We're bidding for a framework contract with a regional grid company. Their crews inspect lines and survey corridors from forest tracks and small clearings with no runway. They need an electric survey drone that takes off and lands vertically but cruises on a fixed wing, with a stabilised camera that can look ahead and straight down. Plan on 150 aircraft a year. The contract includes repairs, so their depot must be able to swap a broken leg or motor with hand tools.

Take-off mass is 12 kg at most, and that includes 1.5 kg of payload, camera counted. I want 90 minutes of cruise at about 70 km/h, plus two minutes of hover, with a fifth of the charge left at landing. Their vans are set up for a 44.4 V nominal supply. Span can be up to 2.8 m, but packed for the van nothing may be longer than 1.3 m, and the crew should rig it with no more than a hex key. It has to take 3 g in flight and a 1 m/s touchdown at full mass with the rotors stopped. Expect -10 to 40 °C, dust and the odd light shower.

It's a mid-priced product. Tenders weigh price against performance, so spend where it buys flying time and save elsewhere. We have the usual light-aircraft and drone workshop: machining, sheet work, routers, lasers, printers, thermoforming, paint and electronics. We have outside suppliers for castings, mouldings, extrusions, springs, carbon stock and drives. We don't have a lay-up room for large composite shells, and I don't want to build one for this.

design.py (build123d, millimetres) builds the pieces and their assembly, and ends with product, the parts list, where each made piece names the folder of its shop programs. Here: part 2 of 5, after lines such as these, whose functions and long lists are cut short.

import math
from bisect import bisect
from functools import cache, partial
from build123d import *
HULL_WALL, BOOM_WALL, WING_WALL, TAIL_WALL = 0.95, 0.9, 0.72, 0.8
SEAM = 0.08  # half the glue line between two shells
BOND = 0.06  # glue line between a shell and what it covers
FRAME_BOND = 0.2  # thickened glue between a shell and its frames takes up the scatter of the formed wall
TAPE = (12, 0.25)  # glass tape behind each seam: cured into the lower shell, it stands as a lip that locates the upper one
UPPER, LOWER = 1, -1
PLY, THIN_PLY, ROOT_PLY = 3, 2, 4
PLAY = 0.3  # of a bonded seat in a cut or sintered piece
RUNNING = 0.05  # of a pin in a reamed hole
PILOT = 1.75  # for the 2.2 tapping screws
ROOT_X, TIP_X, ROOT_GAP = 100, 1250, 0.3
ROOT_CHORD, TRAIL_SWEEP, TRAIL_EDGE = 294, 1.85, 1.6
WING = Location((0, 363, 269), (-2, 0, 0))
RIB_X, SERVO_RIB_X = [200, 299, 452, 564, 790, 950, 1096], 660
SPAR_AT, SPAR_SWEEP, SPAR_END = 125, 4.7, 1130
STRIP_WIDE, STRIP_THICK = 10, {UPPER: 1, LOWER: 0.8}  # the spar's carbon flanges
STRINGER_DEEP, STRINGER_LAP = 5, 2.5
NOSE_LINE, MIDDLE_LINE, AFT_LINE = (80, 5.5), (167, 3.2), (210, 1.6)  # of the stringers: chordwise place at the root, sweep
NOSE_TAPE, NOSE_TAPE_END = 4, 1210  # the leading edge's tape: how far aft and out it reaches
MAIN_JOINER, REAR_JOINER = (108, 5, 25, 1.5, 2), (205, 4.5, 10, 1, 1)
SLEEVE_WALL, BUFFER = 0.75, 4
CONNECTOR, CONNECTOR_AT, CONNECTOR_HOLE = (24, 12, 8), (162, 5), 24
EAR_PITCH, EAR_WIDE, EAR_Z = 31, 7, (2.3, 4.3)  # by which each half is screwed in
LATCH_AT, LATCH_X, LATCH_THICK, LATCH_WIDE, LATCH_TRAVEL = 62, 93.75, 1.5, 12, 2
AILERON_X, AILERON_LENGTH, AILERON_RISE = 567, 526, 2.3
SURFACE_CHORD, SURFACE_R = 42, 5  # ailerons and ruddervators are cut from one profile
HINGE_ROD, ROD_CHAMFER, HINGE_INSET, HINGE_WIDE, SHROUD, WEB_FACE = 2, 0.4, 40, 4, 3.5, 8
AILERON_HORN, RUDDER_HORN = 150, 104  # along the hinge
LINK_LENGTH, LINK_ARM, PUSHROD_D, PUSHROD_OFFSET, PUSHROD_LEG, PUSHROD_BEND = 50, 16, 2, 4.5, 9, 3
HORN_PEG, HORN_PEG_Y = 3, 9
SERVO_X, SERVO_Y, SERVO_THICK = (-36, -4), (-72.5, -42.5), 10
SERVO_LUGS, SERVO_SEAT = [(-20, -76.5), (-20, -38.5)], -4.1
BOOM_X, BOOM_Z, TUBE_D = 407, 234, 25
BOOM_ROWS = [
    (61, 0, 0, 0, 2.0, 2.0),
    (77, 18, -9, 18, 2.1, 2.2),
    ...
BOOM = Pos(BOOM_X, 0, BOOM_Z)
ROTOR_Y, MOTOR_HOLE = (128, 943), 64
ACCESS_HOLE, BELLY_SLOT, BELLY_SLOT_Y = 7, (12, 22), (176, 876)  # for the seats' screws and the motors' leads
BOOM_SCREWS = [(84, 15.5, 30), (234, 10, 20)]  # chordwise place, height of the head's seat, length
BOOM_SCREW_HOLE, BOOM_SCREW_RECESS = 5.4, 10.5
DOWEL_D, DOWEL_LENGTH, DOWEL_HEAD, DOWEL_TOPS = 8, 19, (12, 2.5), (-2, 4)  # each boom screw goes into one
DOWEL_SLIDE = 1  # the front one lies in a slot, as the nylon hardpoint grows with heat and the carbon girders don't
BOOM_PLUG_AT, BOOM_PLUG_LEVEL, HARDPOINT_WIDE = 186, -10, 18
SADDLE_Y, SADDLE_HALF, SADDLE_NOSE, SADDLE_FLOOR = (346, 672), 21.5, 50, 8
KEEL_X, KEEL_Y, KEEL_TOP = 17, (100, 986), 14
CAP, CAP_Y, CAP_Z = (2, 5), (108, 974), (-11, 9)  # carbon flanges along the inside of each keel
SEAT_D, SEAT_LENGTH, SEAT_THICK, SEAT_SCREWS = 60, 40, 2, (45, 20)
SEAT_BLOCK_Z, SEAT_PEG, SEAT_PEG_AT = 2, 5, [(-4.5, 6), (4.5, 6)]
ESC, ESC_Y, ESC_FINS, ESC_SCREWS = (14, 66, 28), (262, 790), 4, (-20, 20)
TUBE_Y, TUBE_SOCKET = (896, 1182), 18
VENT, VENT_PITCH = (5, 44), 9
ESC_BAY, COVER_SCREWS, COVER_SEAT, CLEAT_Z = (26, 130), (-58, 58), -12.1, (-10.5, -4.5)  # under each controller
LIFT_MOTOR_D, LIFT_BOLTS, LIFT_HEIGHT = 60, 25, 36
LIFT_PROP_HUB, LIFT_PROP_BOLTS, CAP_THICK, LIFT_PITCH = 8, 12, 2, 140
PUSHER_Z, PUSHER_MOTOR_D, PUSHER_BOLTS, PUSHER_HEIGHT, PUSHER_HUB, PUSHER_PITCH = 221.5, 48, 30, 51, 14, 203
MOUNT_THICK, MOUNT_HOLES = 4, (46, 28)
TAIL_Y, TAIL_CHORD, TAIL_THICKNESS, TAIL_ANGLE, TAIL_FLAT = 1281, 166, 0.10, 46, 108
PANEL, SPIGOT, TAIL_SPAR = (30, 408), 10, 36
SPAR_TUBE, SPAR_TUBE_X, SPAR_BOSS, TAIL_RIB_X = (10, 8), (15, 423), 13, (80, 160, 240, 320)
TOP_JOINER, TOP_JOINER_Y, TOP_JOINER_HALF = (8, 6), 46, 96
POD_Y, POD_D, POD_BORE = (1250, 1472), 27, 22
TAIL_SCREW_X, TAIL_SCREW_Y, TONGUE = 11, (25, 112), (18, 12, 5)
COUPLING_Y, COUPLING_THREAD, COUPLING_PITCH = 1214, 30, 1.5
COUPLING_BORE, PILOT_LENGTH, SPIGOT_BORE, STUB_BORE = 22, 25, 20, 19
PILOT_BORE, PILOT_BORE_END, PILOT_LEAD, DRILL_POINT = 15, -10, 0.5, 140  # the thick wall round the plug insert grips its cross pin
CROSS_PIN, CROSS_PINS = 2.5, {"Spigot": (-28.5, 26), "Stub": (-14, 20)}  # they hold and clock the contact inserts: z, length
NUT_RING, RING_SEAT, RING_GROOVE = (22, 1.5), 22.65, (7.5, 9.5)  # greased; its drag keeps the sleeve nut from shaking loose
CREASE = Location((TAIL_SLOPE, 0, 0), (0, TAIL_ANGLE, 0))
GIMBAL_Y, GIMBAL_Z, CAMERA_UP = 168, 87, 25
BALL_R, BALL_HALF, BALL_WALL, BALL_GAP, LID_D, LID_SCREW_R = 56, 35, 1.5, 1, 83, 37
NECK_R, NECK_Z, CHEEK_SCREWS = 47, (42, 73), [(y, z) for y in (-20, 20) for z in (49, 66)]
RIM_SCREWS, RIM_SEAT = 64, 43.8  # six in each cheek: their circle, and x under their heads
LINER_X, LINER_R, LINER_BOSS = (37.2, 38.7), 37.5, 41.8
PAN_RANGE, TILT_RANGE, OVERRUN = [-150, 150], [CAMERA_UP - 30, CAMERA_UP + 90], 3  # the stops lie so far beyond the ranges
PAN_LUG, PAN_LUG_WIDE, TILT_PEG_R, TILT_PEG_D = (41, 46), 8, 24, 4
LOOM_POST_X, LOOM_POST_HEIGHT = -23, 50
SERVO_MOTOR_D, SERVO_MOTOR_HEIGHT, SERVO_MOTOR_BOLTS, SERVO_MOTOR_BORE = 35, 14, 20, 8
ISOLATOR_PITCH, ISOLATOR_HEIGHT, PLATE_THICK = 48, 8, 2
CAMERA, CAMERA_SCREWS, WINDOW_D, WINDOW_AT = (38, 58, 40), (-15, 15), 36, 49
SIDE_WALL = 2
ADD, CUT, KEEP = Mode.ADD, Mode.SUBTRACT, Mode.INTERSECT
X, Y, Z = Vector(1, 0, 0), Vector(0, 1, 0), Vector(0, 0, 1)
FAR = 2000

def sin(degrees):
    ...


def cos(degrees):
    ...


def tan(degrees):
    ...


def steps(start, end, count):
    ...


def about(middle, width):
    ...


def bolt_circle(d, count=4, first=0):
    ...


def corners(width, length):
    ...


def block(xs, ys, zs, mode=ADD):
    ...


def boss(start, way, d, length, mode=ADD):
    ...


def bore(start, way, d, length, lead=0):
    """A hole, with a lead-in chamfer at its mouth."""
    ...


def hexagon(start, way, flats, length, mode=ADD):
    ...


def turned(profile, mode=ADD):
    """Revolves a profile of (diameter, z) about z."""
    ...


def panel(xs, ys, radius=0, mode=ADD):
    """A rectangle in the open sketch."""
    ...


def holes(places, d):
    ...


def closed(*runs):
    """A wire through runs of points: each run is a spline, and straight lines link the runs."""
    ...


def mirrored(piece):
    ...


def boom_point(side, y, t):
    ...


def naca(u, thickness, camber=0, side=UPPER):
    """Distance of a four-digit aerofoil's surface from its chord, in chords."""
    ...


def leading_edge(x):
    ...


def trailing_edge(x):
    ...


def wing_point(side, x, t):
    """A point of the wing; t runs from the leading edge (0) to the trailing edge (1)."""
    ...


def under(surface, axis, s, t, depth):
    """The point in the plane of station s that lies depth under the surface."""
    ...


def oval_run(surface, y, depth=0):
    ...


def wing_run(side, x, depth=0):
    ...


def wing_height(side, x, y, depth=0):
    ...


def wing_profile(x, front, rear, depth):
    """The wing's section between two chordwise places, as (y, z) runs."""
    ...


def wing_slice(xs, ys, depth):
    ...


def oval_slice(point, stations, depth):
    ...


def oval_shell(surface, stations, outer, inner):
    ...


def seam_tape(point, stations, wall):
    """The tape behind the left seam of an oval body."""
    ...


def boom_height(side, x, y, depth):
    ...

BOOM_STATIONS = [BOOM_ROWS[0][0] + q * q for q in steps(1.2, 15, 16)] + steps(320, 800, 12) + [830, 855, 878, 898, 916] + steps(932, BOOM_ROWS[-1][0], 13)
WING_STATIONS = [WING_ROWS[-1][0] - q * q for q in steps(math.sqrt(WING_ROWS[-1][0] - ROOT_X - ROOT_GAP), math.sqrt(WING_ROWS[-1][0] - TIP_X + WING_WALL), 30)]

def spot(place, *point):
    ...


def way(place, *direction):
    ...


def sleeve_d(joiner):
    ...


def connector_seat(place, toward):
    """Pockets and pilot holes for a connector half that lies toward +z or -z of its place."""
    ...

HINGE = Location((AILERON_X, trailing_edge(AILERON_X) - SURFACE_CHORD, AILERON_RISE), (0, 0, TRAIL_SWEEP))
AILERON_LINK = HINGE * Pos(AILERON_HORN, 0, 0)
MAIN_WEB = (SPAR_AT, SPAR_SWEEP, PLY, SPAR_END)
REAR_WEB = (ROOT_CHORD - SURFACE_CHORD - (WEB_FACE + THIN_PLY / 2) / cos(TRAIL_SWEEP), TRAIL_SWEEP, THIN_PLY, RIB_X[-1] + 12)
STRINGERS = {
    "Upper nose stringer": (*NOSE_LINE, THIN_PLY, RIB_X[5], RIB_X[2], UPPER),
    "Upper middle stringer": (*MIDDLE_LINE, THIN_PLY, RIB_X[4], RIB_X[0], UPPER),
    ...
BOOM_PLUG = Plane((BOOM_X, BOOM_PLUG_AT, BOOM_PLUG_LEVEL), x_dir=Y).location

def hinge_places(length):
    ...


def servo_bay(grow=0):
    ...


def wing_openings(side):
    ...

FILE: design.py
@cache
def wing_skin(side):
    tip = wing_run(side, WING_STATIONS[-1])
    with BuildPart() as skin:
        add(Solid.make_loft([closed(wing_run(side, x), wing_run(side, x, WING_WALL)[::-1]) for x in WING_STATIONS]))
        extrude(Face(closed(tip, [Vector(tip[-1].X, tip[-1].Y, side * SEAM)])), WING_WALL, dir=X)
        extrude(wing_openings(side), 40, both=True, mode=CUT)
    return skin.part


def make_left_upper_skin():
    return wing_skin(UPPER)


def make_left_lower_skin():
    return wing_skin(LOWER)


def make_right_upper_skin():
    return mirrored(wing_skin(UPPER))


def make_right_lower_skin():
    return mirrored(wing_skin(LOWER))


@cache
def make_left_wing_tape():
    """Lies in the leading edge, behind the seam of the two skins."""
    def run(x, depth):
        reach = math.sqrt((NOSE_TAPE - 1) / (trailing_edge(x) - leading_edge(x)))
        lower, upper = ([under(partial(wing_point, side), X, x, t, depth) for t in steps(reach / 7, reach, 3)] for side in (LOWER, UPPER))
        return lower[::-1] + upper

    stations = [RIB_FACE] + [x for x in WING_STATIONS[1:] if x < NOSE_TAPE_END]
    with BuildPart() as tape:
        loft([Face(closed(run(x, WING_WALL + BOND), run(x, WING_WALL + BOND + TAPE[1])[::-1])) for x in stations])
    return tape.part


def web_y(web, x):
    return web[0] + (x - ROOT_X) * tan(web[1])


def web_place(web):
    return Location((ROOT_X, web[0], 0), (0, 0, web[1])) * Rot(90, 0, 0)


LAP_LEVEL, BRIDGE_LEVEL, ROOT_TENON = 3, 14, (-1, 6)
RIB_FACE = ROOT_X + ROOT_GAP + ROOT_PLY


def strip_depth(side):
    return WING_WALL + BOND + STRIP_THICK[side]


@cache
def spar_strip(side):
    """A pultruded strip, bonded along the main web's edge under the skin."""
    def strip_section(x):
        front, rear = about(web_y(MAIN_WEB, x), STRIP_WIDE)
        outer, inner = WING_WALL + BOND, strip_depth(side)
        return Face(Wire.make_polygon([(x, y, wing_height(side, x, y, depth)) for y, depth in ((front, outer), (rear, outer), (rear, inner), (front, inner))]))

    with BuildPart() as strip:
        loft([strip_section(x) for x in steps(math.ceil(RIB_FACE), SPAR_END, 20)])
    return strip.part


def strip_notches(x, thick):
    """Room for both strips in the open sketch of a rib."""
    y = web_y(MAIN_WEB, x)
    ys = about(y, STRIP_WIDE + thick * tan(SPAR_SWEEP) + 2 * PLAY)
    for side in (UPPER, LOWER):
        floor = min(side * wing_height(side, x + thick / 2, at, strip_depth(side) + PLAY) for at in ys)
        panel(ys, (side * floor, side * 40), mode=CUT)


def spar(web):
    """A web between the skins, tenoned into the root rib and half-lapped with the others"""
    _, sweep_angle, thick, end = web

    def along(x):
        return (x - ROOT_X) / cos(sweep_angle)

    def edge(side):
        depth = (strip_depth(side) if web is MAIN_WEB else WING_WALL) + BOND
        return [(along(x), side * min(side * wing_height(side, x, y, depth) for y in about(web_y(web, x), thick))) for x in steps(RIB_FACE + thick / 2 * sin(sweep_angle), end, 20)]

    with BuildPart() as piece:
        with BuildSketch():
            add(Face(closed(edge(LOWER), edge(UPPER)[::-1])))
            panel((1, 10), ROOT_TENON)
            for x in (*RIB_X, SERVO_RIB_X):
                panel(about(along(x), THIN_PLY + thick * tan(sweep_angle) + PLAY), (LAP_LEVEL, 40), mode=CUT)
            if web is MAIN_WEB:
                panel(about(along(BOOM_X), HARDPOINT_WIDE + 1), (BRIDGE_LEVEL, 40), mode=CUT)
            else:
                for x in hinge_places(AILERON_LENGTH):
                    panel(about(along(spot(HINGE, x, -WEB_FACE - thick / 2, 0).X), HINGE_WIDE + PLAY), about(AILERON_RISE, HINGE_WIDE + PLAY), mode=CUT)
        extrude(amount=thick / 2, both=True)
    return piece.part


def stringer_height(web, x, deep):
    return web[5] * min(web[5] * wing_height(web[5], x, y, WING_WALL + BOND + deep) for y in about(web_y(web, x), web[2]))


def stringers_at(x):
    return [web for web in STRINGERS.values() if web[4] <= x <= web[3]]


SERVO_MIDDLE = spot(AILERON_LINK, sum(SERVO_X) / 2, sum(SERVO_Y) / 2, 0).X


def stringer(web):
    """Lies in slots of the ribs, and is half-lapped with hardpoint and servo frame"""
    _, sweep_angle, thick, end, start, side = web

    def along(x):
        return (x - ROOT_X) / cos(sweep_angle)

    lower, upper = ([(along(x), stringer_height(web, x, deep)) for x in steps(start - 0.8, end + THIN_PLY, 12)] for deep in (STRINGER_DEEP, 0)[::side])
    with BuildPart() as piece:
        with BuildSketch():
            add(Face(closed(lower, upper[::-1])))
            for x, width in ((BOOM_X, HARDPOINT_WIDE), (SERVO_MIDDLE, SERVO_X[1] - SERVO_X[0])):
                if web in stringers_at(x) and web[:2] != NOSE_LINE:
                    panel(about(along(x), width + 2), (stringer_height(web, x, STRINGER_LAP), -side * 40), mode=CUT)
        extrude(amount=thick / 2, both=True)
    return piece.part


def stringer_laps(x, place=Location()):
    for web in stringers_at(x):
        with Locations(place * web_place(web)):
            block((0, FAR), (stringer_height(web, x, STRINGER_LAP + PLAY / 2), web[5] * 40), about(0, web[2] + PLAY), CUT)


def make_upper_nose_stringer():
    return stringer(STRINGERS["Upper nose stringer"])


def make_upper_middle_stringer():
    return stringer(STRINGERS["Upper middle stringer"])


def make_upper_aft_stringer():
    return stringer(STRINGERS["Upper aft stringer"])


def make_lower_nose_stringer():
    return stringer(STRINGERS["Lower nose stringer"])


def make_lower_aft_stringer():
    return stringer(STRINGERS["Lower aft stringer"])


def buffer(joiner):
    """Foam at the end of a sleeve stops the joiner, and gives if a rib stands too near"""
    with BuildPart() as disc:
        boss((0, 0, 0), Z, joiner[2], BUFFER)
    return disc.part


def make_main_buffer():
    return buffer(MAIN_JOINER)


def make_rear_buffer():
    return buffer(REAR_JOINER)


def make_main_spar():
    return spar(MAIN_WEB)


def make_rear_web():
    return spar(REAR_WEB)


def rib_blank(x, thick):
    outer = x + thick / 2
    upper, lower = wing_profile(outer, leading_edge(outer) + NOSE_TAPE + 1, trailing_edge(outer) - 14, WING_WALL + FRAME_BOND)
    return Face(closed(lower[::-1], upper[::-1]))


def rib(x):
    """Slotted over both webs and for the stringers, with holes for the sleeves and the wires"""
    behind_spar = web_y(MAIN_WEB, x) + 10
    with BuildPart() as piece:
        with BuildSketch():
            add(rib_blank(x, THIN_PLY))
            strip_notches(x, THIN_PLY)
            for web in (MAIN_WEB, REAR_WEB):
                panel(about(web_y(web, x), web[2] + THIN_PLY * tan(web[1]) + PLAY), (-40, LAP_LEVEL), mode=CUT)
            for web in stringers_at(x):
                panel(about(web_y(web, x), web[2] + THIN_PLY * tan(web[1]) + FRAME_BOND), (stringer_height(web, x, STRINGER_DEEP + BOND), web[5] * 40), mode=CUT)
            for joiner in (MAIN_JOINER, REAR_JOINER):
                if x < RIB_X[joiner[4]]:
                    holes([joiner[:2]], sleeve_d(joiner) + PLAY)
            if AILERON_X < x < AILERON_X + AILERON_LENGTH:
                panel((web_y(REAR_WEB, x) + THIN_PLY / 2, FAR), about(0, FAR), mode=CUT)
            if x < BOOM_X:
                panel((behind_spar, behind_spar + 40), about(3, 14), 6, CUT)
            elif x == SERVO_RIB_X:
                panel((behind_spar + 23, behind_spar + 41), about(3, 9), 4, CUT)
            elif x < RIB_X[5]:
                panel((behind_spar, behind_spar + 18), about(3.5, 10), 4, CUT)
            if x < RIB_X[5]:
                holes([(leading_edge(x) + 30, 3)], 12)
        extrude(amount=THIN_PLY / 2, both=True)
    return piece.part


def make_servo_rib():
    return rib(SERVO_RIB_X)


def make_rib_a():
    return rib(RIB_X[0])


def make_rib_b():
    return rib(RIB_X[1])


def make_rib_c():
    return rib(RIB_X[2])


def make_rib_d():
    return rib(RIB_X[3])


def make_rib_e():
    return rib(RIB_X[4])


def make_rib_f():
    return rib(RIB_X[5])


def make_rib_g():
    return rib(RIB_X[6])


def make_root_rib():
    with BuildPart() as piece:
        with BuildSketch():
            add(rib_blank(RIB_FACE - ROOT_PLY / 2, ROOT_PLY))
            for joiner in (MAIN_JOINER, REAR_JOINER):
                holes([joiner[:2]], sleeve_d(joiner) + PLAY)
            for web in (MAIN_WEB, REAR_WEB):
                panel(about(web_y(web, RIB_FACE - ROOT_PLY / 2), web[2] + 0.9), (ROOT_TENON[0] - PLAY / 2, ROOT_TENON[1] + PLAY / 2), mode=CUT)
            for length, width in (CONNECTOR[:2], (EAR_PITCH + EAR_WIDE, EAR_WIDE)):
                panel(about(CONNECTOR_AT[0], length + 2 * PLAY), about(CONNECTOR_AT[1], width + 2 * PLAY), mode=CUT)
            holes([(LATCH_AT, 0)], 4 + PLAY)
            holes([(32, 3)], 16)
        extrude(amount=ROOT_PLY / 2, both=True)
    return piece.part


def make_plug_mount():
    """Bonded behind the root rib, it takes the screws of the wing's plug"""
    with BuildPart() as mount:
        with BuildSketch(Plane.XY.offset(EAR_Z[1])):
            RectangleRounded(EAR_PITCH + EAR_WIDE + 6, CONNECTOR[1] + 6, 5)
        extrude(amount=5)
        connector_seat(Location(), 1)
    return mount.part


@cache
def make_left_hardpoint():
    """Takes the boom's screws and plug, and leads its lift into the sleeve and both webs"""
    xs = about(BOOM_X, HARDPOINT_WIDE)
    with BuildPart() as post:
        add(wing_slice(xs, (BOOM_SCREWS[0][0] - 9, web_y(REAR_WEB, BOOM_X)), WING_WALL + BOND))
        bore((xs[0], *MAIN_JOINER[:2]), X, sleeve_d(MAIN_JOINER) + PLAY, HARDPOINT_WIDE, 0.3)
        with Locations(web_place(MAIN_WEB)):
            block((0, FAR), (-40, BRIDGE_LEVEL), about(0, PLY + PLAY), CUT)
        with Locations(web_place(REAR_WEB)):
            block((0, FAR), about(0, FAR), about(0, THIN_PLY + PLAY), CUT)
        with BuildSketch(Plane.YZ.offset(BOOM_X)):
            panel((0, ROOT_CHORD), about(0, 60))
            Polygon((157, 2), (198, 2), (198, 8), (192, 11), (157, 11), align=None, mode=CUT)  # way for the wires
            strip_notches(BOOM_X, HARDPOINT_WIDE)
        extrude(amount=HARDPOINT_WIDE, both=True, mode=KEEP)
        connector_seat(BOOM_PLUG, 1)
        block((xs[0], BOOM_X), about(BOOM_PLUG_AT, CONNECTOR[0]), (BOOM_PLUG_LEVEL + CONNECTOR[2] - 2, 3), CUT)
        stringer_laps(BOOM_X)
        for face in xs:
            for ys, zs in (((124, 144), (-7, 16)), ((207, 226), (-1, 9))):
                block(about(face, HARDPOINT_WIDE - 4), ys, zs, CUT)
        for (y, seat, _), top in zip(BOOM_SCREWS, DOWEL_TOPS):
            bore((BOOM_X, y, seat), Z, BOOM_SCREW_RECESS, 10)
            bore((BOOM_X, y, top + 0.5), -Z, DOWEL_D, 40)
            bore((BOOM_X, y, top + 0.5), Z, BOOM_SCREW_HOLE, 40, 0.8)
        (y, seat, _), floor = BOOM_SCREWS[0], DOWEL_TOPS[0] + 0.5
        for width, level, toward in ((BOOM_SCREW_RECESS, seat, Z), (DOWEL_D + PLAY, floor, -Z), (BOOM_SCREW_HOLE, floor, Z)):
            with BuildSketch(Plane((BOOM_X, y, level))):
                SlotCenterToCenter(DOWEL_SLIDE, width, rotation=90)
            extrude(amount=40, dir=toward, mode=CUT)
    return post.part


def make_right_hardpoint():
    return mirrored(make_left_hardpoint())


def servo_posts():
    for x, y in SERVO_LUGS:
        boss((x, y, 1), Z, 7, 20)


def servo_pilots():
    for x, y in SERVO_LUGS:
        bore((x, y, 1), Z, PILOT, 4.9, 0.3)


def wing_at_servo(depth):
    at = AILERON_LINK.position
    return wing_slice((at.X - 50, at.X + 20), (at.Y - 92, at.Y - 24), depth).moved(AILERON_LINK.inverse())


@cache
def make_left_servo_frame():
    with BuildPart() as cradle:
        with BuildSketch(Plane.XY.offset(SERVO_THICK / 2 + 0.2)):
            panel(SERVO_X, (SERVO_LUGS[0][1] - 2, SERVO_LUGS[1][1] + 2), 4)
            panel((SERVO_X[0] + 4, SERVO_X[1] - 4), SERVO_Y, 3, CUT)
        extrude(amount=15)
        servo_posts()
        add(wing_at_servo(WING_WALL + BOND), mode=KEEP)
        stringer_laps(SERVO_MIDDLE, AILERON_LINK.inverse())
        servo_pilots()
    return cradle.part


def make_right_servo_frame():
    return mirrored(make_left_servo_frame())


def servo_cover(outside, inside):
    """Lies flush in the skin; its two posts clamp the servo's lugs."""
    with BuildPart() as cover:
        extrude(Plane.XY.offset(-1) * servo_bay(-0.4), 20, dir=-Z)
        add(inside, mode=CUT)
        for x, y in SERVO_LUGS:
            boss((x, y, -1), -Z, 7, 15)
        add(outside, mode=KEEP)
        block(about(0, 4), about(-LINK_LENGTH, 20), (-20, 0), CUT)
        for x, y in SERVO_LUGS:
            bore((x, y, SERVO_SEAT), -Z, 4.8, 10)
            bore((x, y, SERVO_SEAT), Z, 2.4, 10)
    return cover.part


@cache
def make_left_wing_servo_cover():
    return servo_cover(wing_at_servo(0), wing_at_servo(1.2))


def make_right_wing_servo_cover():
    return mirrored(make_left_wing_servo_cover())


# ======== Control surfaces: x along the hinge ========
# Droop of the profile in degrees, length, place of the horn
AILERON = (math.degrees(math.asin(AILERON_RISE / SURFACE_CHORD)), AILERON_LENGTH, AILERON_HORN)
RUDDER = (0, PANEL[1] - PANEL[0] - 2, RUDDER_HORN)
NOTCH_WIDE, NOTCH_END = HINGE_WIDE + 0.5, 5
GLUE_PORT, GLUE_PORT_OFFSET = 1.5, 15


def flank(surface, side):
    """The flat face from the round nose to the trailing edge, with its origin where it leaves the nose."""
    angle = math.degrees(math.atan2(TRAIL_EDGE / 2, SURFACE_CHORD) - math.asin(SURFACE_R / math.hypot(SURFACE_CHORD, TRAIL_EDGE / 2)))
    return Rot(side * angle - surface[0], 0, 0) * Pos(0, 0, side * SURFACE_R)


def surface_section(surface):
    radius, chord = SURFACE_R, SURFACE_CHORD
    trail = [spot(Rot(-surface[0], 0, 0), 0, chord, z) for z in about(0, TRAIL_EDGE)]
    top, bottom = ((p.Y, p.Z) for p in (flank(surface, side).position for side in (UPPER, LOWER)))

    def cell(front, rear):
        points = [spot(flank(surface, side), 0, y, -side * TAIL_WALL) for side, y in ((LOWER, front), (LOWER, rear), (UPPER, rear), (UPPER, front))]
        Polygon(*[(p.Y, p.Z) for p in points], align=None, mode=CUT)

    with BuildSketch() as nose_cell:
        Circle(radius - TAIL_WALL)
        panel((-1.8, radius), about(0, 2 * radius), mode=CUT)
    with BuildSketch() as section_sketch:
        with BuildLine():
            ThreePointArc(top, (-radius, 0), bottom)
            Polyline(bottom, *[(p.Y, p.Z) for p in trail], top)
        make_face()
        add(nose_cell.sketch, rotation=-surface[0], mode=CUT)
        cell(1.4, 15)
        cell(15.8, chord - 7)
        Circle(HINGE_ROD / 2 + 0.1, mode=CUT)
    return section_sketch.face()


def hinge_notches(surface):
    with BuildSketch() as notches:
        for x in hinge_places(surface[1]):
            panel(about(x, NOTCH_WIDE), (-12, NOTCH_END), 1.6)
    return notches.sketch


def horn_holes(surface):
    """The same piece serves left and right, so it has a hole for the horn toward either end."""
    underside = flank(surface, LOWER)
    return [(spot(underside, x, HORN_PEG_Y, 0), way(underside, 0, 0, 1), HORN_PEG + PLAY, 3) for x in (surface[2], surface[1] - surface[2])]


def glue_ports(surface):
    """The hinge rod goes in dry; glue is then pressed in through these, well clear of the brackets."""
    underside = flank(surface, LOWER)
    return [(spot(underside, x, 0, 0), way(underside, 0, 0, 1), GLUE_PORT, SURFACE_R) for at in hinge_places(surface[1]) for x in about(at, 2 * GLUE_PORT_OFFSET)]


def control_surface(surface):
    with BuildPart() as piece:
        extrude(Plane.YZ * surface_section(surface), surface[1], dir=X)
        extrude(flank(surface, LOWER) * hinge_notches(surface), 20, both=True, mode=CUT)
        for hole in horn_holes(surface) + glue_ports(surface):
            bore(*hole)
    return piece.part


def make_aileron():
    return control_surface(AILERON)


def make_ruddervator():
    return control_surface(RUDDER)


def horn(surface):
    underside = flank(surface, LOWER)
    heel, toe = (spot(underside, 0, y, -0.5) for y in (4, 21))
    with BuildPart() as piece:
        with BuildSketch(Plane.YZ):
            Polygon((-2.4, 1.2 - LINK_ARM), (1.2, -2.4 - LINK_ARM), (toe.Y, toe.Z), (heel.Y, heel.Z), align=None)
            with Locations((0, -LINK_ARM)):
                Circle(3)
            holes([(0, -LINK_ARM)], PUSHROD_D + RUNNING)
        extrude(amount=1, both=True)
        with Locations(underside):
            block(about(0, 10), (3, 23), (-1.2, 0))
            boss((0, HORN_PEG_Y, 0), Z, HORN_PEG, 2)
    return piece.part


def make_aileron_horn():
    return horn(AILERON)


def make_ruddervator_horn():
    return horn(RUDDER)


def make_hinge_bracket():
    with BuildPart() as bracket:
        boss((-HINGE_WIDE / 2, 0, 0), X, 5.4, HINGE_WIDE)
        block(about(0, HINGE_WIDE), (-WEB_FACE - 4, 0), about(0, HINGE_WIDE))
        chamfer(bracket.faces().sort_by(Axis.Y)[0].edges(), 0.5)
        block(about(0, 16), (-WEB_FACE, 1.2 - WEB_FACE), about(0, 7))
        bore((-HINGE_WIDE / 2, 0, 0), X, HINGE_ROD + RUNNING, HINGE_WIDE, 0.3)
    return bracket.part


def hinge_rod(surface):
    with BuildPart() as piece:
        boss((0, 0, 0), X, HINGE_ROD, surface[1])
        chamfer(piece.edges().filter_by(GeomType.CIRCLE), ROD_CHAMFER)
    return piece.part


def make_aileron_rod():
    return hinge_rod(AILERON)


def make_ruddervator_rod():
    return hinge_rod(RUDDER)


def make_pushrod():
    tip = PUSHROD_OFFSET - PUSHROD_LEG
    with BuildPart() as piece:
        with BuildLine() as path:
            FilletPolyline((tip, 0), (PUSHROD_OFFSET, 0), (PUSHROD_OFFSET, -LINK_LENGTH), (tip, -LINK_LENGTH), radius=PUSHROD_BEND)
        with BuildSketch(Plane.YZ.offset(tip)):
            Circle(PUSHROD_D / 2)
        sweep(path=path.line)
    return piece.part


# ======== Booms: about their own centre line ========
def saddle_plan(grow=0, setback=0):
    half, shoulder = SADDLE_HALF + grow, SADDLE_Y[0] + SADDLE_NOSE
    with BuildSketch() as plan:
        with BuildLine():
            Spline((-half, shoulder), (0, SADDLE_Y[0] - grow + setback), (half, shoulder), tangents=((0, -1), (0, 1)))
            FilletPolyline((half, shoulder), (half, SADDLE_Y[1] + grow), (-half, SADDLE_Y[1] + grow), (-half, shoulder), radius=4 + grow)
        make_face()
    return plan.face()


def boom_openings(side):
    with BuildSketch() as openings:
        if side == UPPER:
            with Locations(*[(0, y) for y in ROTOR_Y]):
                Circle(MOTOR_HOLE / 2)
            add(saddle_plan(0.3))
        else:
            with Locations(*[(x, at + y) for at in ROTOR_Y for x, y in corners(*SEAT_SCREWS)]):
                Circle(ACCESS_HOLE / 2)
            with Locations(*[(0, y) for y in BELLY_SLOT_Y]):
                RectangleRounded(*BELLY_SLOT, 5)
            with Locations(*[(0, y) for y in ESC_Y]):
                RectangleRounded(*ESC_BAY, 6)
    return openings.sketch


def boom_shell(side):
    surface = partial(boom_point, side)
    with BuildPart() as shell:
        add(oval_shell(surface, BOOM_STATIONS, 0, BOOM_WALL))
        loft([Face(closed(oval_run(surface, y))) for y in (BOOM_STATIONS[0] - BOOM_WALL, BOOM_STATIONS[0])])
        extrude(boom_openings(side), 40, both=True, mode=CUT)
    return shell.part


def make_boom_top():
    return boom_shell(UPPER)


def make_boom_bottom():
    return boom_shell(LOWER)


@cache
def make_left_boom_tape():
    return seam_tape(boom_point, [y for y in BOOM_STATIONS if BOOM_ROWS[1][0] - 6 < y < KEEL_Y[1]], BOOM_WALL)


KEEL_INSIDE, KEEL_OUTSIDE = about(KEEL_X, THIN_PLY)
CAP_INSIDE, SEAT_TOP = KEEL_INSIDE - CAP[0], KEEL_TOP + SEAT_THICK


def make_boom_keel():
    """The web of a girder that runs unbroken from motor to motor; a boom has two"""
    stations = [KEEL_Y[0] + (KEEL_Y[1] - KEEL_Y[0]) * (t - sin(360 * t) / 8) for t in steps(0, 1, 40)]
    belly = [(y, boom_height(LOWER, KEEL_OUTSIDE, y, BOOM_WALL + BOND)) for y in stations]
    with BuildPart() as keel:
        with BuildSketch():
            add(Face(closed(belly, [(KEEL_Y[1], KEEL_TOP - 2)], [(CAP_Y[1], KEEL_TOP)], [(KEEL_Y[0], KEEL_TOP)])))
            holes([(at + y, z) for at in ROTOR_Y for y, z in SEAT_PEG_AT], SEAT_PEG + PLAY)
            holes([(y, 1.5) for y in steps(170, 410, 10) + steps(630, 750, 5)], 12)
        extrude(amount=THIN_PLY / 2, both=True)
    return keel.part


def make_keel_cap():
    with BuildPart() as strip:
        block(about(0, CAP[0]), CAP_Y, (0, CAP[1]))
    return strip.part


def make_boom_cover():
    """Lies flush in the belly and lets air to a controller, which comes out through its opening"""
    belly = partial(boom_point, LOWER)
    middle = sum(ESC_Y) / 2
    with BuildPart() as cover:
        add(oval_shell(belly, about(middle, ESC_BAY[1]), 0, 1.2).moved(Pos(0, -middle, 0)))
        with BuildSketch():
            RectangleRounded(ESC_BAY[0] - 0.8, ESC_BAY[1] - 0.8, 5.6)
            with GridLocations(VENT_PITCH, 0, 2, 1):
                SlotOverall(ESC[1], VENT[0], rotation=90, mode=CUT)
        extrude(amount=-20, mode=KEEP)
        for y in COVER_SCREWS:
            boss((0, y, CLEAT_Z[0]), -Z, 8, 2.8)
            bore((0, y, COVER_SEAT), -Z, 4.8, 5)
            bore((0, y, COVER_SEAT), Z, 2.5, 5)
    return cover.part


def make_cover_cleat():
    """Bonded between the lower caps, it takes a screw of the cover"""
    with BuildPart() as cleat:
        block(about(0, 2 * CAP_INSIDE - PLAY), about(0, 8), CLEAT_Z)
        fillet(cleat.edges().filter_by(Axis.X).group_by(Axis.Z)[-1], 2)
        bore((0, 0, CLEAT_Z[0]), Z, PILOT, 10, 0.3)
    return cleat.part


@cache
def make_left_saddle():
    """The pylon between boom and wing."""
    wing = BOOM.inverse() * WING
    undersides = [wing_run(LOWER, x) for x in steps(*about(BOOM_X, 60), 2)]
    with BuildPart() as saddle:
        loft([Plane.XY.offset(z) * saddle_plan(grow, setback) for z, grow, setback in ((SADDLE_FLOOR, 0, 0), (26, 0, 0), (30, -0.5, 12), (38, -2, 24))], ruled=True)
        extrude(Plane.XY.offset(SADDLE_FLOOR) * saddle_plan(-1.6), 16, mode=CUT)
        with BuildSketch(Plane.XY.offset(SADDLE_FLOOR)):
            panel(about(0, 2 * KEEL_INSIDE), (SADDLE_Y[0] + 62, SADDLE_Y[1] - 12), 4)
        extrude(amount=40, mode=CUT)
        for y, length in [(at, DOWEL_HEAD[0] + 5) for at, _, _ in BOOM_SCREWS] + [(at, 10) for at in about(BOOM_PLUG_AT, EAR_PITCH + 2)]:
            block(about(0, 2 * SADDLE_HALF - 1), about(spot(wing, 0, y, -15).Y, length), (SADDLE_FLOOR, 26))
        for side in (1, -1):
            block((side * (CAP_INSIDE - PLAY / 2), side * (KEEL_OUTSIDE + PLAY / 2)), (0, FAR), (0, KEEL_TOP), CUT)
        add(Solid.make_loft([closed(run, [run[-1] + Y * 0.5 + Z * 20], [run[0] + Z * 20]) for run in undersides]).moved(wing), mode=CUT)
        with Locations(wing):
            block(about(BOOM_X, 60), about(0, FAR), (0.5, 40), CUT)
        connector_seat(wing * BOOM_PLUG, -1)
        for (y, _, _), top in zip(BOOM_SCREWS, DOWEL_TOPS):
            shoulder, up = spot(wing, BOOM_X, y, top - DOWEL_LENGTH), way(wing, *Z)
            hexagon(shoulder, -up, DOWEL_HEAD[0] + PLAY, 10, CUT)
            bore(shoulder, up, DOWEL_D + PLAY, DOWEL_LENGTH, 0.3)
    return saddle.part


def make_right_saddle():
    return mirrored(make_left_saddle())


DOWEL_SHANK = [(DOWEL_D - RUNNING - 1.4, 0), (DOWEL_D - RUNNING, -1.5), (DOWEL_D - RUNNING, -DOWEL_LENGTH)]


def make_boom_dowel():
    """Goes into the saddle from below, and is bonded there in a jig. It enters the wing before
    the contacts meet, and the boom screw draws its head against the saddle"""
    with BuildPart() as dowel:
        turned([(0, 0), *DOWEL_SHANK, (0, -DOWEL_LENGTH)])
        hexagon((0, 0, -DOWEL_LENGTH), -Z, *DOWEL_HEAD)
        bore((0, 0, 0), -Z, 5, DOWEL_LENGTH + DOWEL_HEAD[1])
    return dowel.part


SHAFT_HOLE, CLINCH_HOLE = 12, 4.2


def make_motor_seat():
    """Lies on the keels, and comes out with its motor"""
    with BuildPart() as seat:
        with BuildSketch():
            Circle(SEAT_D / 2)
            Rectangle(SEAT_D, SEAT_LENGTH, mode=KEEP)
            holes([(0, 0)], SHAFT_HOLE)
            holes(bolt_circle(LIFT_BOLTS, first=45), 3.4)
            holes(corners(*SEAT_SCREWS), CLINCH_HOLE)
        extrude(amount=-SEAT_THICK)
    return seat.part


def make_seat_block():
    """Pegged into a keel and bonded to it, it takes two screws of a motor seat from below"""
    x = SEAT_SCREWS[0] / 2
    with BuildPart() as lug:
        block((KEEL_OUTSIDE + BOND, x + 3.5), about(0, SEAT_SCREWS[1] + 8), (SEAT_BLOCK_Z, KEEL_TOP))
        for y, z in SEAT_PEG_AT:
            boss((KEEL_INSIDE + PLAY, y, z), X, SEAT_PEG, THIN_PLY)
        for y in about(0, SEAT_SCREWS[1]):
            bore((x, y, SEAT_BLOCK_Z), Z, 3.4, KEEL_TOP)
    return lug.part


def make_tube_socket():
    """The rear of the two seats that hold the tail tube between the girders"""
    ys = (CAP_Y[1] + 0.5, CAP_Y[1] + 0.5 + TUBE_SOCKET)
    with BuildPart() as socket:
        add(oval_slice(boom_point, steps(*ys, 3), BOOM_WALL + BOND))
        block(about(0, 2 * (KEEL_INSIDE - BOND)), ys, (-9, 40), KEEP)
        bore((0, ys[1], 0), -Y, TUBE_D + PLAY, TUBE_SOCKET, 0.5)
    return socket.part


def make_tube_cup():
    """The front seat of the tail tube, keyed between the four caps"""
    ys = (TUBE_Y[0] - 1.5, TUBE_Y[0] + TUBE_SOCKET)
    with BuildPart() as cup:
        block(about(0, 2 * (CAP_INSIDE - BOND)), ys, (CAP_Z[0], KEEL_TOP + 3))
        block(about(0, 2 * (KEEL_INSIDE - BOND)), ys, (CAP_Z[0] + CAP[1] + PLAY / 2, CAP_Z[1] - PLAY / 2))
        bore((0, ys[1], 0), -Y, TUBE_D + PLAY, TUBE_SOCKET, 0.5)
        bore((0, ys[0], 0), Y, TUBE_D - 2, 5)
    return cup.part


# ======== Tail couplings: z aft from where spigot and stub meet; (diameter, z) ========
TUBE_END, SPIGOT_END, PILOT_D = TUBE_Y[1] - COUPLING_Y, -54, COUPLING_BORE - 0.06
SPIGOT_OUTSIDE = [(TUBE_D - 3, SPIGOT_END), (TUBE_D - 2.2, SPIGOT_END + 0.4), (TUBE_D - 2.2, TUBE_END), (27, TUBE_END), (28, TUBE_END + 0.5), (28, -14), (COUPLING_THREAD, -13), (COUPLING_THREAD, -1), (28, 0)]
SPIGOT_INSIDE = [(COUPLING_BORE + 2, 0), (COUPLING_BORE, -1), (COUPLING_BORE, -PILOT_LENGTH - 0.5), (SPIGOT_BORE, -PILOT_LENGTH - 0.5), (SPIGOT_BORE, SPIGOT_END)]
STUB_OUTSIDE = [(PILOT_D - 1.4, -PILOT_LENGTH), (PILOT_D, 4 - PILOT_LENGTH), (PILOT_D, 0), (28, 0), (28, 3), (TUBE_D, 3), (TUBE_D, POD_Y[0] - COUPLING_Y), (POD_BORE - PLAY, POD_Y[0] - COUPLING_Y), (POD_BORE - PLAY, 59.5), (POD_BORE - PLAY - 1, 60)]
STUB_INSIDE = [(STUB_BORE, STUB_OUTSIDE[-1][1]), (STUB_BORE, PILOT_BORE_END + (STUB_BORE - PILOT_BORE) / 2 / tan(DRILL_POINT / 2)), (PILOT_BORE, PILOT_BORE_END),
               (PILOT_BORE, PILOT_LEAD - PILOT_LENGTH), (PILOT_BORE + 2 * PILOT_LEAD, -PILOT_LENGTH)]
NUT_OUTSIDE = [(33, -14), (35, -11), (35, 8), (29, 14)]
NUT_INSIDE = [(TUBE_D + 0.3, 14), (TUBE_D + 0.3, 3.3), (TUBE_D + 0.9, 3), (30.4, 3), (30.4, -1), (COUPLING_THREAD, -1), (COUPLING_THREAD, -13.6), (COUPLING_THREAD + 0.8, -14)]


def cross_hole(which):
    """Start, way, diameter and depth of the hole for a cross pin."""
    return Vector(-COUPLING_THREAD / 2, 0, CROSS_PINS[which][0]), X, CROSS_PIN, COUPLING_THREAD


def make_coupling_spigot():
    with BuildPart() as spigot:
        turned(SPIGOT_OUTSIDE + SPIGOT_INSIDE)
        bore(*cross_hole("Spigot"))
    return spigot.part


def make_coupling_stub():
    """Its tapered pilot centres and carries the tail long before the contacts, which lie inside it, meet."""
    with BuildPart() as stub:
        turned(STUB_OUTSIDE + STUB_INSIDE)
        turned([(RING_SEAT, z) for z in RING_GROOVE] + [(TUBE_D, z) for z in RING_GROOVE[::-1]], CUT)
        bore(*cross_hole("Stub"))
    return stub.part


def make_coupling_nut():
    with BuildPart() as nut:
        turned(NUT_OUTSIDE + NUT_INSIDE)
    return nut.part


# ======== Tail: built on the right, x up the slope; each half is three sintered pieces ========
RUDDER_HINGE = Pos(PANEL[0] + 1, TAIL_CHORD - SURFACE_CHORD, 0)
RUDDER_LINK = RUDDER_HINGE * Pos(RUDDER_HORN, 0, 0)
TAIL_WEB = TAIL_CHORD - SURFACE_CHORD - WEB_FACE
TAIL_CELLS = [(2, TAIL_SPAR - 0.5), (TAIL_SPAR + 0.5, TAIL_WEB - 1.2)]


def tail_height(y, depth=0):
    def height(at):
        return TAIL_CHORD * naca(at / TAIL_CHORD, TAIL_THICKNESS) + TRAIL_EDGE / 2 * at / TAIL_CHORD

    return height(y) - (depth * math.hypot(1, height(y + 0.5) - height(y - 0.5)) if depth else 0)


def tail_section(x, front=0, rear=TAIL_CHORD, depth=0):
    places = [q * q for q in steps(math.sqrt(front), math.sqrt(rear), 16)]
    upper = [Vector(x, y, tail_height(y, depth)) for y in places]
    lower = [Vector(x, p.Y, -p.Z) for p in upper[::-1]]
    return Face(closed(lower, upper) if front else closed(lower + upper[1:]))


def tail_spigots(x, toward):
    """Thin-walled plugs that are bonded into the panel's two cells."""
    for front, rear in TAIL_CELLS:
        extrude(tail_section(x, front + 0.5, rear - 0.2, TAIL_WALL + PLAY / 2), SPIGOT, dir=toward)
        extrude(tail_section(x, front + 3, rear - 1.2, 2 * TAIL_WALL + 0.2), SPIGOT + 5, both=True, mode=CUT)


def spar_seat(end, toward):
    """A boss that the spar is bonded into; it reaches into the panel as far as the spigots do."""
    mouth = Vector(PANEL[end], TAIL_SPAR, 0) + toward * SPIGOT
    depth = abs(mouth.X - SPAR_TUBE_X[end]) + PLAY
    boss(mouth, -toward, SPAR_BOSS, depth + 1.5)
    bore(mouth, -toward, SPAR_TUBE[0] + PLAY, depth, 0.3)


def make_tail_pod():
    front, rear = (y - TAIL_Y for y in POD_Y)
    with BuildPart() as pod:
        with BuildSketch():
            with BuildLine():
                Polyline((0, rear), (0, front), (POD_D / 2, front), (POD_D / 2, rear - 36))
                Spline((POD_D / 2, rear - 36), (9, rear - 11), (0, rear), tangents=((0, 1), (-1, 0)))
            make_face()
        revolve(axis=Axis.Y)
        extrude(tail_section(2), PANEL[0] - 2, dir=X)
        tail_spigots(PANEL[0], X)
        spar_seat(0, X)
        bore((0, front, 0), Y, POD_BORE, 30, 0.5)
        bore((0, front + 26, 0), Y, POD_D - 2.4, rear - front - 62)
        bore((0, rear - 40, 0), Y, 16, 26)
        block((0, PANEL[0]), (TAIL_SPAR + 8, TAIL_SPAR + 46), about(0, 9), CUT)
    return pod.part

@cache
def make_right_tail_panel():
    length = PANEL[1] - PANEL[0]
    with BuildPart() as posts:
        with Locations(RUDDER_LINK):
            servo_posts()
        extrude(tail_section(PANEL[0], 2, TAIL_WEB, TAIL_WALL / 2), length, dir=X, mode=KEEP)
    with BuildPart() as fin:
        extrude(tail_section(PANEL[0], 0, TAIL_CHORD - SURFACE_CHORD - SHROUD), length, dir=X)
        for front, rear in TAIL_CELLS + [(TAIL_WEB, TAIL_WEB + WEB_FACE)]:
            extrude(tail_section(PANEL[0], front, rear, TAIL_WALL), length, dir=X, mode=CUT)
        for x in TAIL_RIB_X:
            extrude(tail_section(x, 1, TAIL_WEB - 0.5, TAIL_WALL / 2), 1, dir=X)
            for y in (18, 56, 72, 88):  # for the powder and the servo's lead
                bore((x, y, 0), X, 8, 1)
        bore((PANEL[0], TAIL_SPAR, 0), X, SPAR_TUBE[0] + PLAY, length)
        for x, toward in zip(PANEL, (X, -X)):
            bore((x, TAIL_SPAR, 0), toward, SPAR_BOSS + PLAY, SPIGOT + PLAY)
        extrude(servo_bay().moved(RUDDER_LINK), 20, dir=-Z, mode=CUT)
        add(posts.part)
        with Locations(RUDDER_LINK):
            servo_pilots()
        with Locations(RUDDER_HINGE):
            for x in hinge_places(RUDDER[1]):
                block(about(x, HINGE_WIDE + PLAY), (-WEB_FACE - 3, 0), about(0, HINGE_WIDE + PLAY), CUT)
    return fin.part


def make_left_tail_panel():
    return mirrored(make_right_tail_panel())


@cache
def make_right_tail_servo_cover():
    return servo_cover(*(Solid.extrude(tail_section(PANEL[0], 20, TAIL_WEB, depth), X * 200).moved(RUDDER_LINK.inverse()) for depth in (0, 1.2)))


def make_left_tail_servo_cover():
    return mirrored(make_right_tail_servo_cover())


def elbow(front, rear, depth, end):
    """A section led up the slope, round the crease and along the flat top; about the crease."""
    mitre = Plane((0, 0, 0), z_dir=(cos(TAIL_ANGLE / 2), 0, sin(TAIL_ANGLE / 2)))
    slope = Solid.extrude(tail_section(PANEL[1], front, rear, depth), X * 60).moved(CREASE.inverse())
    flat = Solid.extrude(tail_section(end, front, rear, depth), X * -(end + 30))
    return slope.split(mitre, Keep.BOTTOM).fuse(flat.split(mitre, Keep.TOP))


@cache
def tail_top():
    with BuildPart() as plugs:
        tail_spigots(PANEL[1], -X)
    with BuildPart() as top:
        add(elbow(0, TAIL_CHORD, 0, TAIL_FLAT))
        for front, rear in TAIL_CELLS:
            add(elbow(front + 3, rear - 1.2, 2 * TAIL_WALL + 0.15, 12), mode=CUT)
        for front, rear in (TAIL_CELLS[0], (TAIL_CELLS[1][0], TAIL_CHORD - 12)):
            extrude(tail_section(8, front, rear, TAIL_WALL + 0.1), TAIL_FLAT - 9.5, dir=X, mode=CUT)
        for y in TAIL_SCREW_Y:
            extrude(tail_section(TAIL_FLAT - 1, *about(y, TONGUE[1] + 4), TAIL_WALL / 2), TONGUE[0] + 1.5, dir=-X)
        add(plugs.part.moved(CREASE.inverse()))
        with Locations(CREASE.inverse()):
            spar_seat(1, -X)
        for x in (TAIL_FLAT - TOP_JOINER_HALF - 2, TAIL_FLAT - 11):
            extrude(tail_section(x, *about(TOP_JOINER_Y, TOP_JOINER[0] + 3), TAIL_WALL / 2), 10, dir=X)
        bore((TAIL_FLAT, TOP_JOINER_Y, 0), -X, TOP_JOINER[0] + PLAY, TOP_JOINER_HALF + PLAY, 0.5)
    return top.part


def tail_screw_seat(y):
    return tail_height(y) - 1.4


def make_right_tail_top():
    with BuildPart() as top:
        add(tail_top())
        for y in TAIL_SCREW_Y:
            block((TAIL_FLAT - TONGUE[0] - 0.5, TAIL_FLAT), about(y, TONGUE[1] + 0.4), (-TONGUE[2] / 2 - 0.3, TONGUE[2] / 2), CUT)
            bore((TAIL_FLAT - TAIL_SCREW_X, y, tail_screw_seat(y)), Z, 6.6, 5)
            bore((TAIL_FLAT - TAIL_SCREW_X, y, -4.3), Z, 3.4, 15)
    return top.part


def make_left_tail_top():
    with BuildPart() as top:
        add(tail_top())
        for y in TAIL_SCREW_Y:
            block((TAIL_FLAT - 1, TAIL_FLAT + TONGUE[0]), about(y, TONGUE[1]), about(0, TONGUE[2]))
            bore((TAIL_FLAT + TAIL_SCREW_X, y, TONGUE[2] / 2), -Z, 4, TONGUE[2], 0.3)
        chamfer(top.edges().group_by(Axis.X)[-1], 0.8)
        mirror(about=Plane.YZ, mode=Mode.REPLACE)
    return top.part


# ======== Drives ========
def make_prop_cap():
    with BuildPart() as cap:
        with BuildSketch():
            Circle(11)
            holes([(0, 0)], 4.2)
            holes(bolt_circle(LIFT_PROP_BOLTS, 2), 3.4)
        extrude(amount=CAP_THICK)
    return cap.part


COUNTERSINK_M4, LEAD_HOLE = 9, 16


def make_cross_mount():
    with BuildPart() as mount:
        with BuildSketch():
            Circle(PUSHER_MOTOR_D / 2 - 1)
            for x, y in corners(*MOUNT_HOLES)[:2]:
                SlotCenterPoint((0, 0), (x, y), 11)
            holes(corners(*MOUNT_HOLES), 3.4)
            holes([(0, 0)], LEAD_HOLE)
        extrude(amount=MOUNT_THICK)
        for x, y in bolt_circle(PUSHER_BOLTS):
            bore((x, y, 0), Z, 4.5, MOUNT_THICK, (COUNTERSINK_M4 - 4.5) / 2)
    return mount.part


# ======== Camera gimbal ========
CHEEK_X = BALL_HALF + BALL_GAP
TILT_BEARING_X = CHEEK_X + 1.5
MOTOR_SCREWS = bolt_circle(SERVO_MOTOR_BOLTS, first=45)
PAN_SECTOR = 180 - PAN_RANGE[1] - OVERRUN  # half the angle that the lug on the neck cannot reach
TILT_SWING, TILT_PEG_ANGLE = (TILT_RANGE[1] - TILT_RANGE[0]) / 2 + OVERRUN, CAMERA_UP - sum(TILT_RANGE) / 2


def make_gimbal_plate():
    """The sector in front stops the pan"""
    apex = -PAN_LUG_WIDE / 2 / sin(PAN_SECTOR)
    with BuildPart() as plate:
        with BuildSketch():
            Polygon((0, apex), *[(side * NECK_R * tan(PAN_SECTOR), apex - NECK_R) for side in (-1, 1)], align=None)
            Circle(PAN_LUG[1], mode=KEEP)
            holes([(0, -33)], 16)
            Circle(SERVO_MOTOR_D / 2)
            for x, y in corners(ISOLATOR_PITCH, ISOLATOR_PITCH)[:2]:
                SlotCenterPoint((0, 0), (x, y), 11)
            holes(corners(ISOLATOR_PITCH, ISOLATOR_PITCH), 3.4)
            holes(MOTOR_SCREWS, 2.9)
            holes([(0, 0)], SERVO_MOTOR_BORE + 4)
        extrude(amount=PLATE_THICK)
    return plate.part


NECK_ROOF, BRIDGE_X, BRIDGE_Z = 2.5, 22, 66.5


def make_gimbal_neck():
    low, high = NECK_Z
    with BuildPart() as neck:
        boss((0, 0, low), Z, 2 * NECK_R, high - low)
        with BuildSketch(Plane.XY.offset(low)):
            Circle(NECK_R - BALL_WALL)
            for x, y in corners(2, 2):
                panel((x * 28, x * NECK_R), (y * 16.5, y * NECK_R), mode=CUT)
        extrude(amount=high - low - NECK_ROOF, mode=CUT)
        block(about(0, 2 * CHEEK_X), about(0, FAR), NECK_Z, KEEP)
        Sphere(BALL_R + BALL_GAP, mode=CUT)
        block(about(0, PAN_LUG_WIDE), PAN_LUG, (high - 1, high + SERVO_MOTOR_HEIGHT + PLATE_THICK + 1))  # meets the plate's sector
        for x in (BRIDGE_X, -BRIDGE_X):  # tie bridges
            block(about(x, 8), about(0, 3), (BRIDGE_Z, high - 1))
            block(about(x, 4), about(0, 3), (BRIDGE_Z + 1.5, high - NECK_ROOF), CUT)
        bore((0, 0, high), -Z, SERVO_MOTOR_BORE + 1, NECK_ROOF)
        for x, y in MOTOR_SCREWS:
            bore((x, y, high), -Z, 2.9, NECK_ROOF)
        for side in (1, -1):
            for y, z in CHEEK_SCREWS:
                bore((side * CHEEK_X, y, z), X * -side, PILOT, 9, 0.3)
    return neck.part


def cheek_form(inset):
    with BuildPart() as form:
        Sphere(BALL_R - inset, rotation=(0, 0, 180))
        with Locations(Rot(0, 0, 180)):
            boss((0, 0, 0), Z, 2 * (NECK_R - inset), NECK_Z[1] - inset)
        block((CHEEK_X, FAR), about(0, FAR), about(0, FAR), KEEP)
    return form.part


def cheek(filling):
    """A hollow side of the yoke, with whatever stands inside it."""
    with BuildPart() as hollow:
        add(cheek_form(BALL_WALL))
        add(filling, mode=CUT)
        for y, z in CHEEK_SCREWS:
            boss((CHEEK_X, y, z), X, 7.5, 12, CUT)
        for y, z in bolt_circle(RIM_SCREWS, 6):
            boss((LINER_BOSS, y, z), X, 7.5, 12, CUT)
    with BuildPart() as side:
        add(cheek_form(0))
        add(hollow.part, mode=CUT)
        for y, z in CHEEK_SCREWS:
            bore((CHEEK_X, y, z), X, 2.4, 12)
            bore((CHEEK_X + 3, y, z), X, 4.8, 12)
        for y, z in bolt_circle(RIM_SCREWS, 6):
            bore((LINER_BOSS, y, z), X, 2.4, 12)
            bore((RIM_SEAT, y, z), X, 4.8, 12)
    return side.part


def make_cheek_liner():
    """Closes a cheek toward the ball, whose peg runs in its curved slot and stops the tilt"""
    thick = LINER_X[1] - LINER_X[0]
    with BuildPart() as liner:
        with BuildSketch(Plane.YZ.offset(LINER_X[0])):
            Circle(LINER_R)
            holes([(0, 0)], SERVO_MOTOR_D + 2)
            panel(about(0, 14), (0, BALL_R), mode=CUT)  # for the leads
            with BuildLine(mode=Mode.PRIVATE) as swing:
                CenterArc((0, 0), TILT_PEG_R, 270 - TILT_SWING, 2 * TILT_SWING)
            SlotArc(swing.edge(), TILT_PEG_D + 1, mode=CUT)
        extrude(amount=thick)
        for y, z in bolt_circle(RIM_SCREWS, 6):
            boss((LINER_BOSS, y, z), -X, 5.5, LINER_BOSS - LINER_X[0])
            bore((LINER_BOSS, y, z), -X, PILOT, LINER_BOSS - LINER_X[0], 0.3)
    return liner.part


def make_loom_post():
    """Holds the gimbal's loom on the pan axis, so that it twists over its whole length below"""
    with BuildPart() as post:
        block(about(LOOM_POST_X, 12), about(0, 20), (0, 2))
        block(about(LOOM_POST_X, 6), about(0, 4), (0, LOOM_POST_HEIGHT - 4))
        block((LOOM_POST_X, -1.5), about(0, 4), (LOOM_POST_HEIGHT - 9, LOOM_POST_HEIGHT - 4))
        block((-4.5, -1.5), about(0, 4), (LOOM_POST_HEIGHT - 9, LOOM_POST_HEIGHT + 5))
        block((-6, -1.5), about(0, 4), (LOOM_POST_HEIGHT + 3, LOOM_POST_HEIGHT + 5))
    return post.part


def make_motor_cheek():
    seat = BALL_HALF + SERVO_MOTOR_HEIGHT
    with BuildPart() as pad:
        boss((seat, 0, 0), X, SERVO_MOTOR_BOLTS + 9, 10)
    with BuildPart() as side:
        add(cheek(pad.part))
        for y, z in MOTOR_SCREWS:
            bore((seat, y, z), X, 2.9, 10)
            bore((seat + 2.5, y, z), X, 5.2, 10)
    return side.part


def make_bearing_cheek():
    with BuildPart() as hub:
        boss((TILT_BEARING_X, 0, 0), X, 24, 6.5)
        with Locations(*[Rot(turn, 0, 0) for turn in (0, 120, 240)]):
            block((LINER_X[1] + 0.5, TILT_BEARING_X + 6.5), about(0, 2.5), (-BALL_R, 0))
    with BuildPart() as side:
        add(cheek(hub.part))
        bore((TILT_BEARING_X, 0, 0), X, 19 + PLAY, 5.5, 0.4)  # a 6800 bearing is bonded in while it sits on its axle
        bore((TILT_BEARING_X, 0, 0), X, 16.5, 6.5)
        mirror(about=Plane.YZ, mode=Mode.REPLACE)
    return side.part


def make_camera_ball():
    inside = BALL_HALF - SIDE_WALL
    with BuildPart() as hollow:
        Sphere(BALL_R - BALL_WALL, rotation=(0, 90, 0))
        block(about(0, 2 * inside), about(0, FAR), about(0, FAR), KEEP)
        boss((0, 2 - WINDOW_AT, 0), -Y, WINDOW_D + 4, 12, CUT)
        for side in (1, -1):
            block((-inside, 7 - inside), about(0, 7), (side * (LID_SCREW_R - 3.5), side * BALL_R), CUT)
    with BuildPart() as ball:
        Sphere(BALL_R, rotation=(0, 90, 0))
        block(about(0, 2 * BALL_HALF), about(0, FAR), about(0, FAR), KEEP)
        add(hollow.part, mode=CUT)
        boss(spot(Rot(TILT_PEG_ANGLE, 0, 0), inside, 0, -TILT_PEG_R), X, TILT_PEG_D, LINER_X[1] + 0.5 - inside)
        bore((-BALL_HALF, 0, 0), X, LID_D + 0.4, SIDE_WALL, 0.3)
        bore((0, -WINDOW_AT, 0), -Y, WINDOW_D + 0.4, 10)
        bore((0, 0, 0), -Y, WINDOW_D - 4, BALL_R)
        for y, z in MOTOR_SCREWS:
            bore((inside, y, z), X, 2.9, SIDE_WALL)
        for side in (1, -1):
            bore((-inside, 0, side * LID_SCREW_R), X, PILOT, 7, 0.3)
    return ball.part


AXLE_D, AXLE_BORE, AXLE_COLLAR = 10, 6.5, (12.5, TILT_BEARING_X - BALL_HALF)
AXLE_OUTSIDE = [(AXLE_D - 0.9, -SIDE_WALL), (AXLE_D - PLAY, 0.3 - SIDE_WALL), (AXLE_D - PLAY, 0), (AXLE_COLLAR[0], 0), AXLE_COLLAR, (AXLE_D - 0.02, AXLE_COLLAR[1]), (AXLE_D - 0.02, 6.6), (AXLE_D - 0.82, 7)]


def make_tilt_axle():
    """Slides in a 6800 bearing, so that the cheek pulls off; the camera's lead passes through it"""
    with BuildPart() as axle:
        turned(AXLE_OUTSIDE + [(AXLE_BORE, AXLE_OUTSIDE[-1][1]), (AXLE_BORE, AXLE_OUTSIDE[0][1])])
    return axle.part


def make_ball_lid():
    """Closes the ball, and carries the camera and the tilt axle"""
    floor = -CAMERA[2] / 2
    with BuildPart() as lid:
        boss((-BALL_HALF, 0, 0), X, LID_D, SIDE_WALL)
        block((1 - BALL_HALF, 8), about(0, 42), (floor - 2.5, floor))
        for y in (-8, 8):
            block((1 - BALL_HALF, -4), about(y, 2), (floor - 7, floor))
        bore((-BALL_HALF, 0, 0), X, AXLE_D, SIDE_WALL, 0.3)
        for side in (1, -1):
            bore((-BALL_HALF, 0, side * LID_SCREW_R), X, 2.4, SIDE_WALL)
        for y in CAMERA_SCREWS:
            bore((0, y, floor), -Z, 2.9, 3)
    return lid.part


# ======== Bought pieces ========
def screw(d, length, head, socket):
    """A screw from its head's profile (diameter, z) and the size of its socket."""
    top = head[-1][1]
    with BuildPart() as piece:
        turned([(0, -length), (0.76 * d, -length), (d, 0.12 * d - length), *head, (0, top)])
        with BuildSketch(Plane.XY.offset(top)):
            RegularPolygon(socket / 2, 6, major_radius=False)
        extrude(amount=-0.4 * d, mode=CUT)
    return piece.part


def button_screw(d, length):
    return screw(d, length, [(d, 0), (1.9 * d, 0), (1.9 * d, 0.08 * d), (1.72 * d, 0.22 * d), (0.76 * d, 0.55 * d)], 0.62 * d)


def pan_screw(d, length):
    return screw(d, length, [(d, 0), (1.9 * d, 0), (1.9 * d, 0.45 * d), (1.25 * d, 0.82 * d)], 0.7 * d)
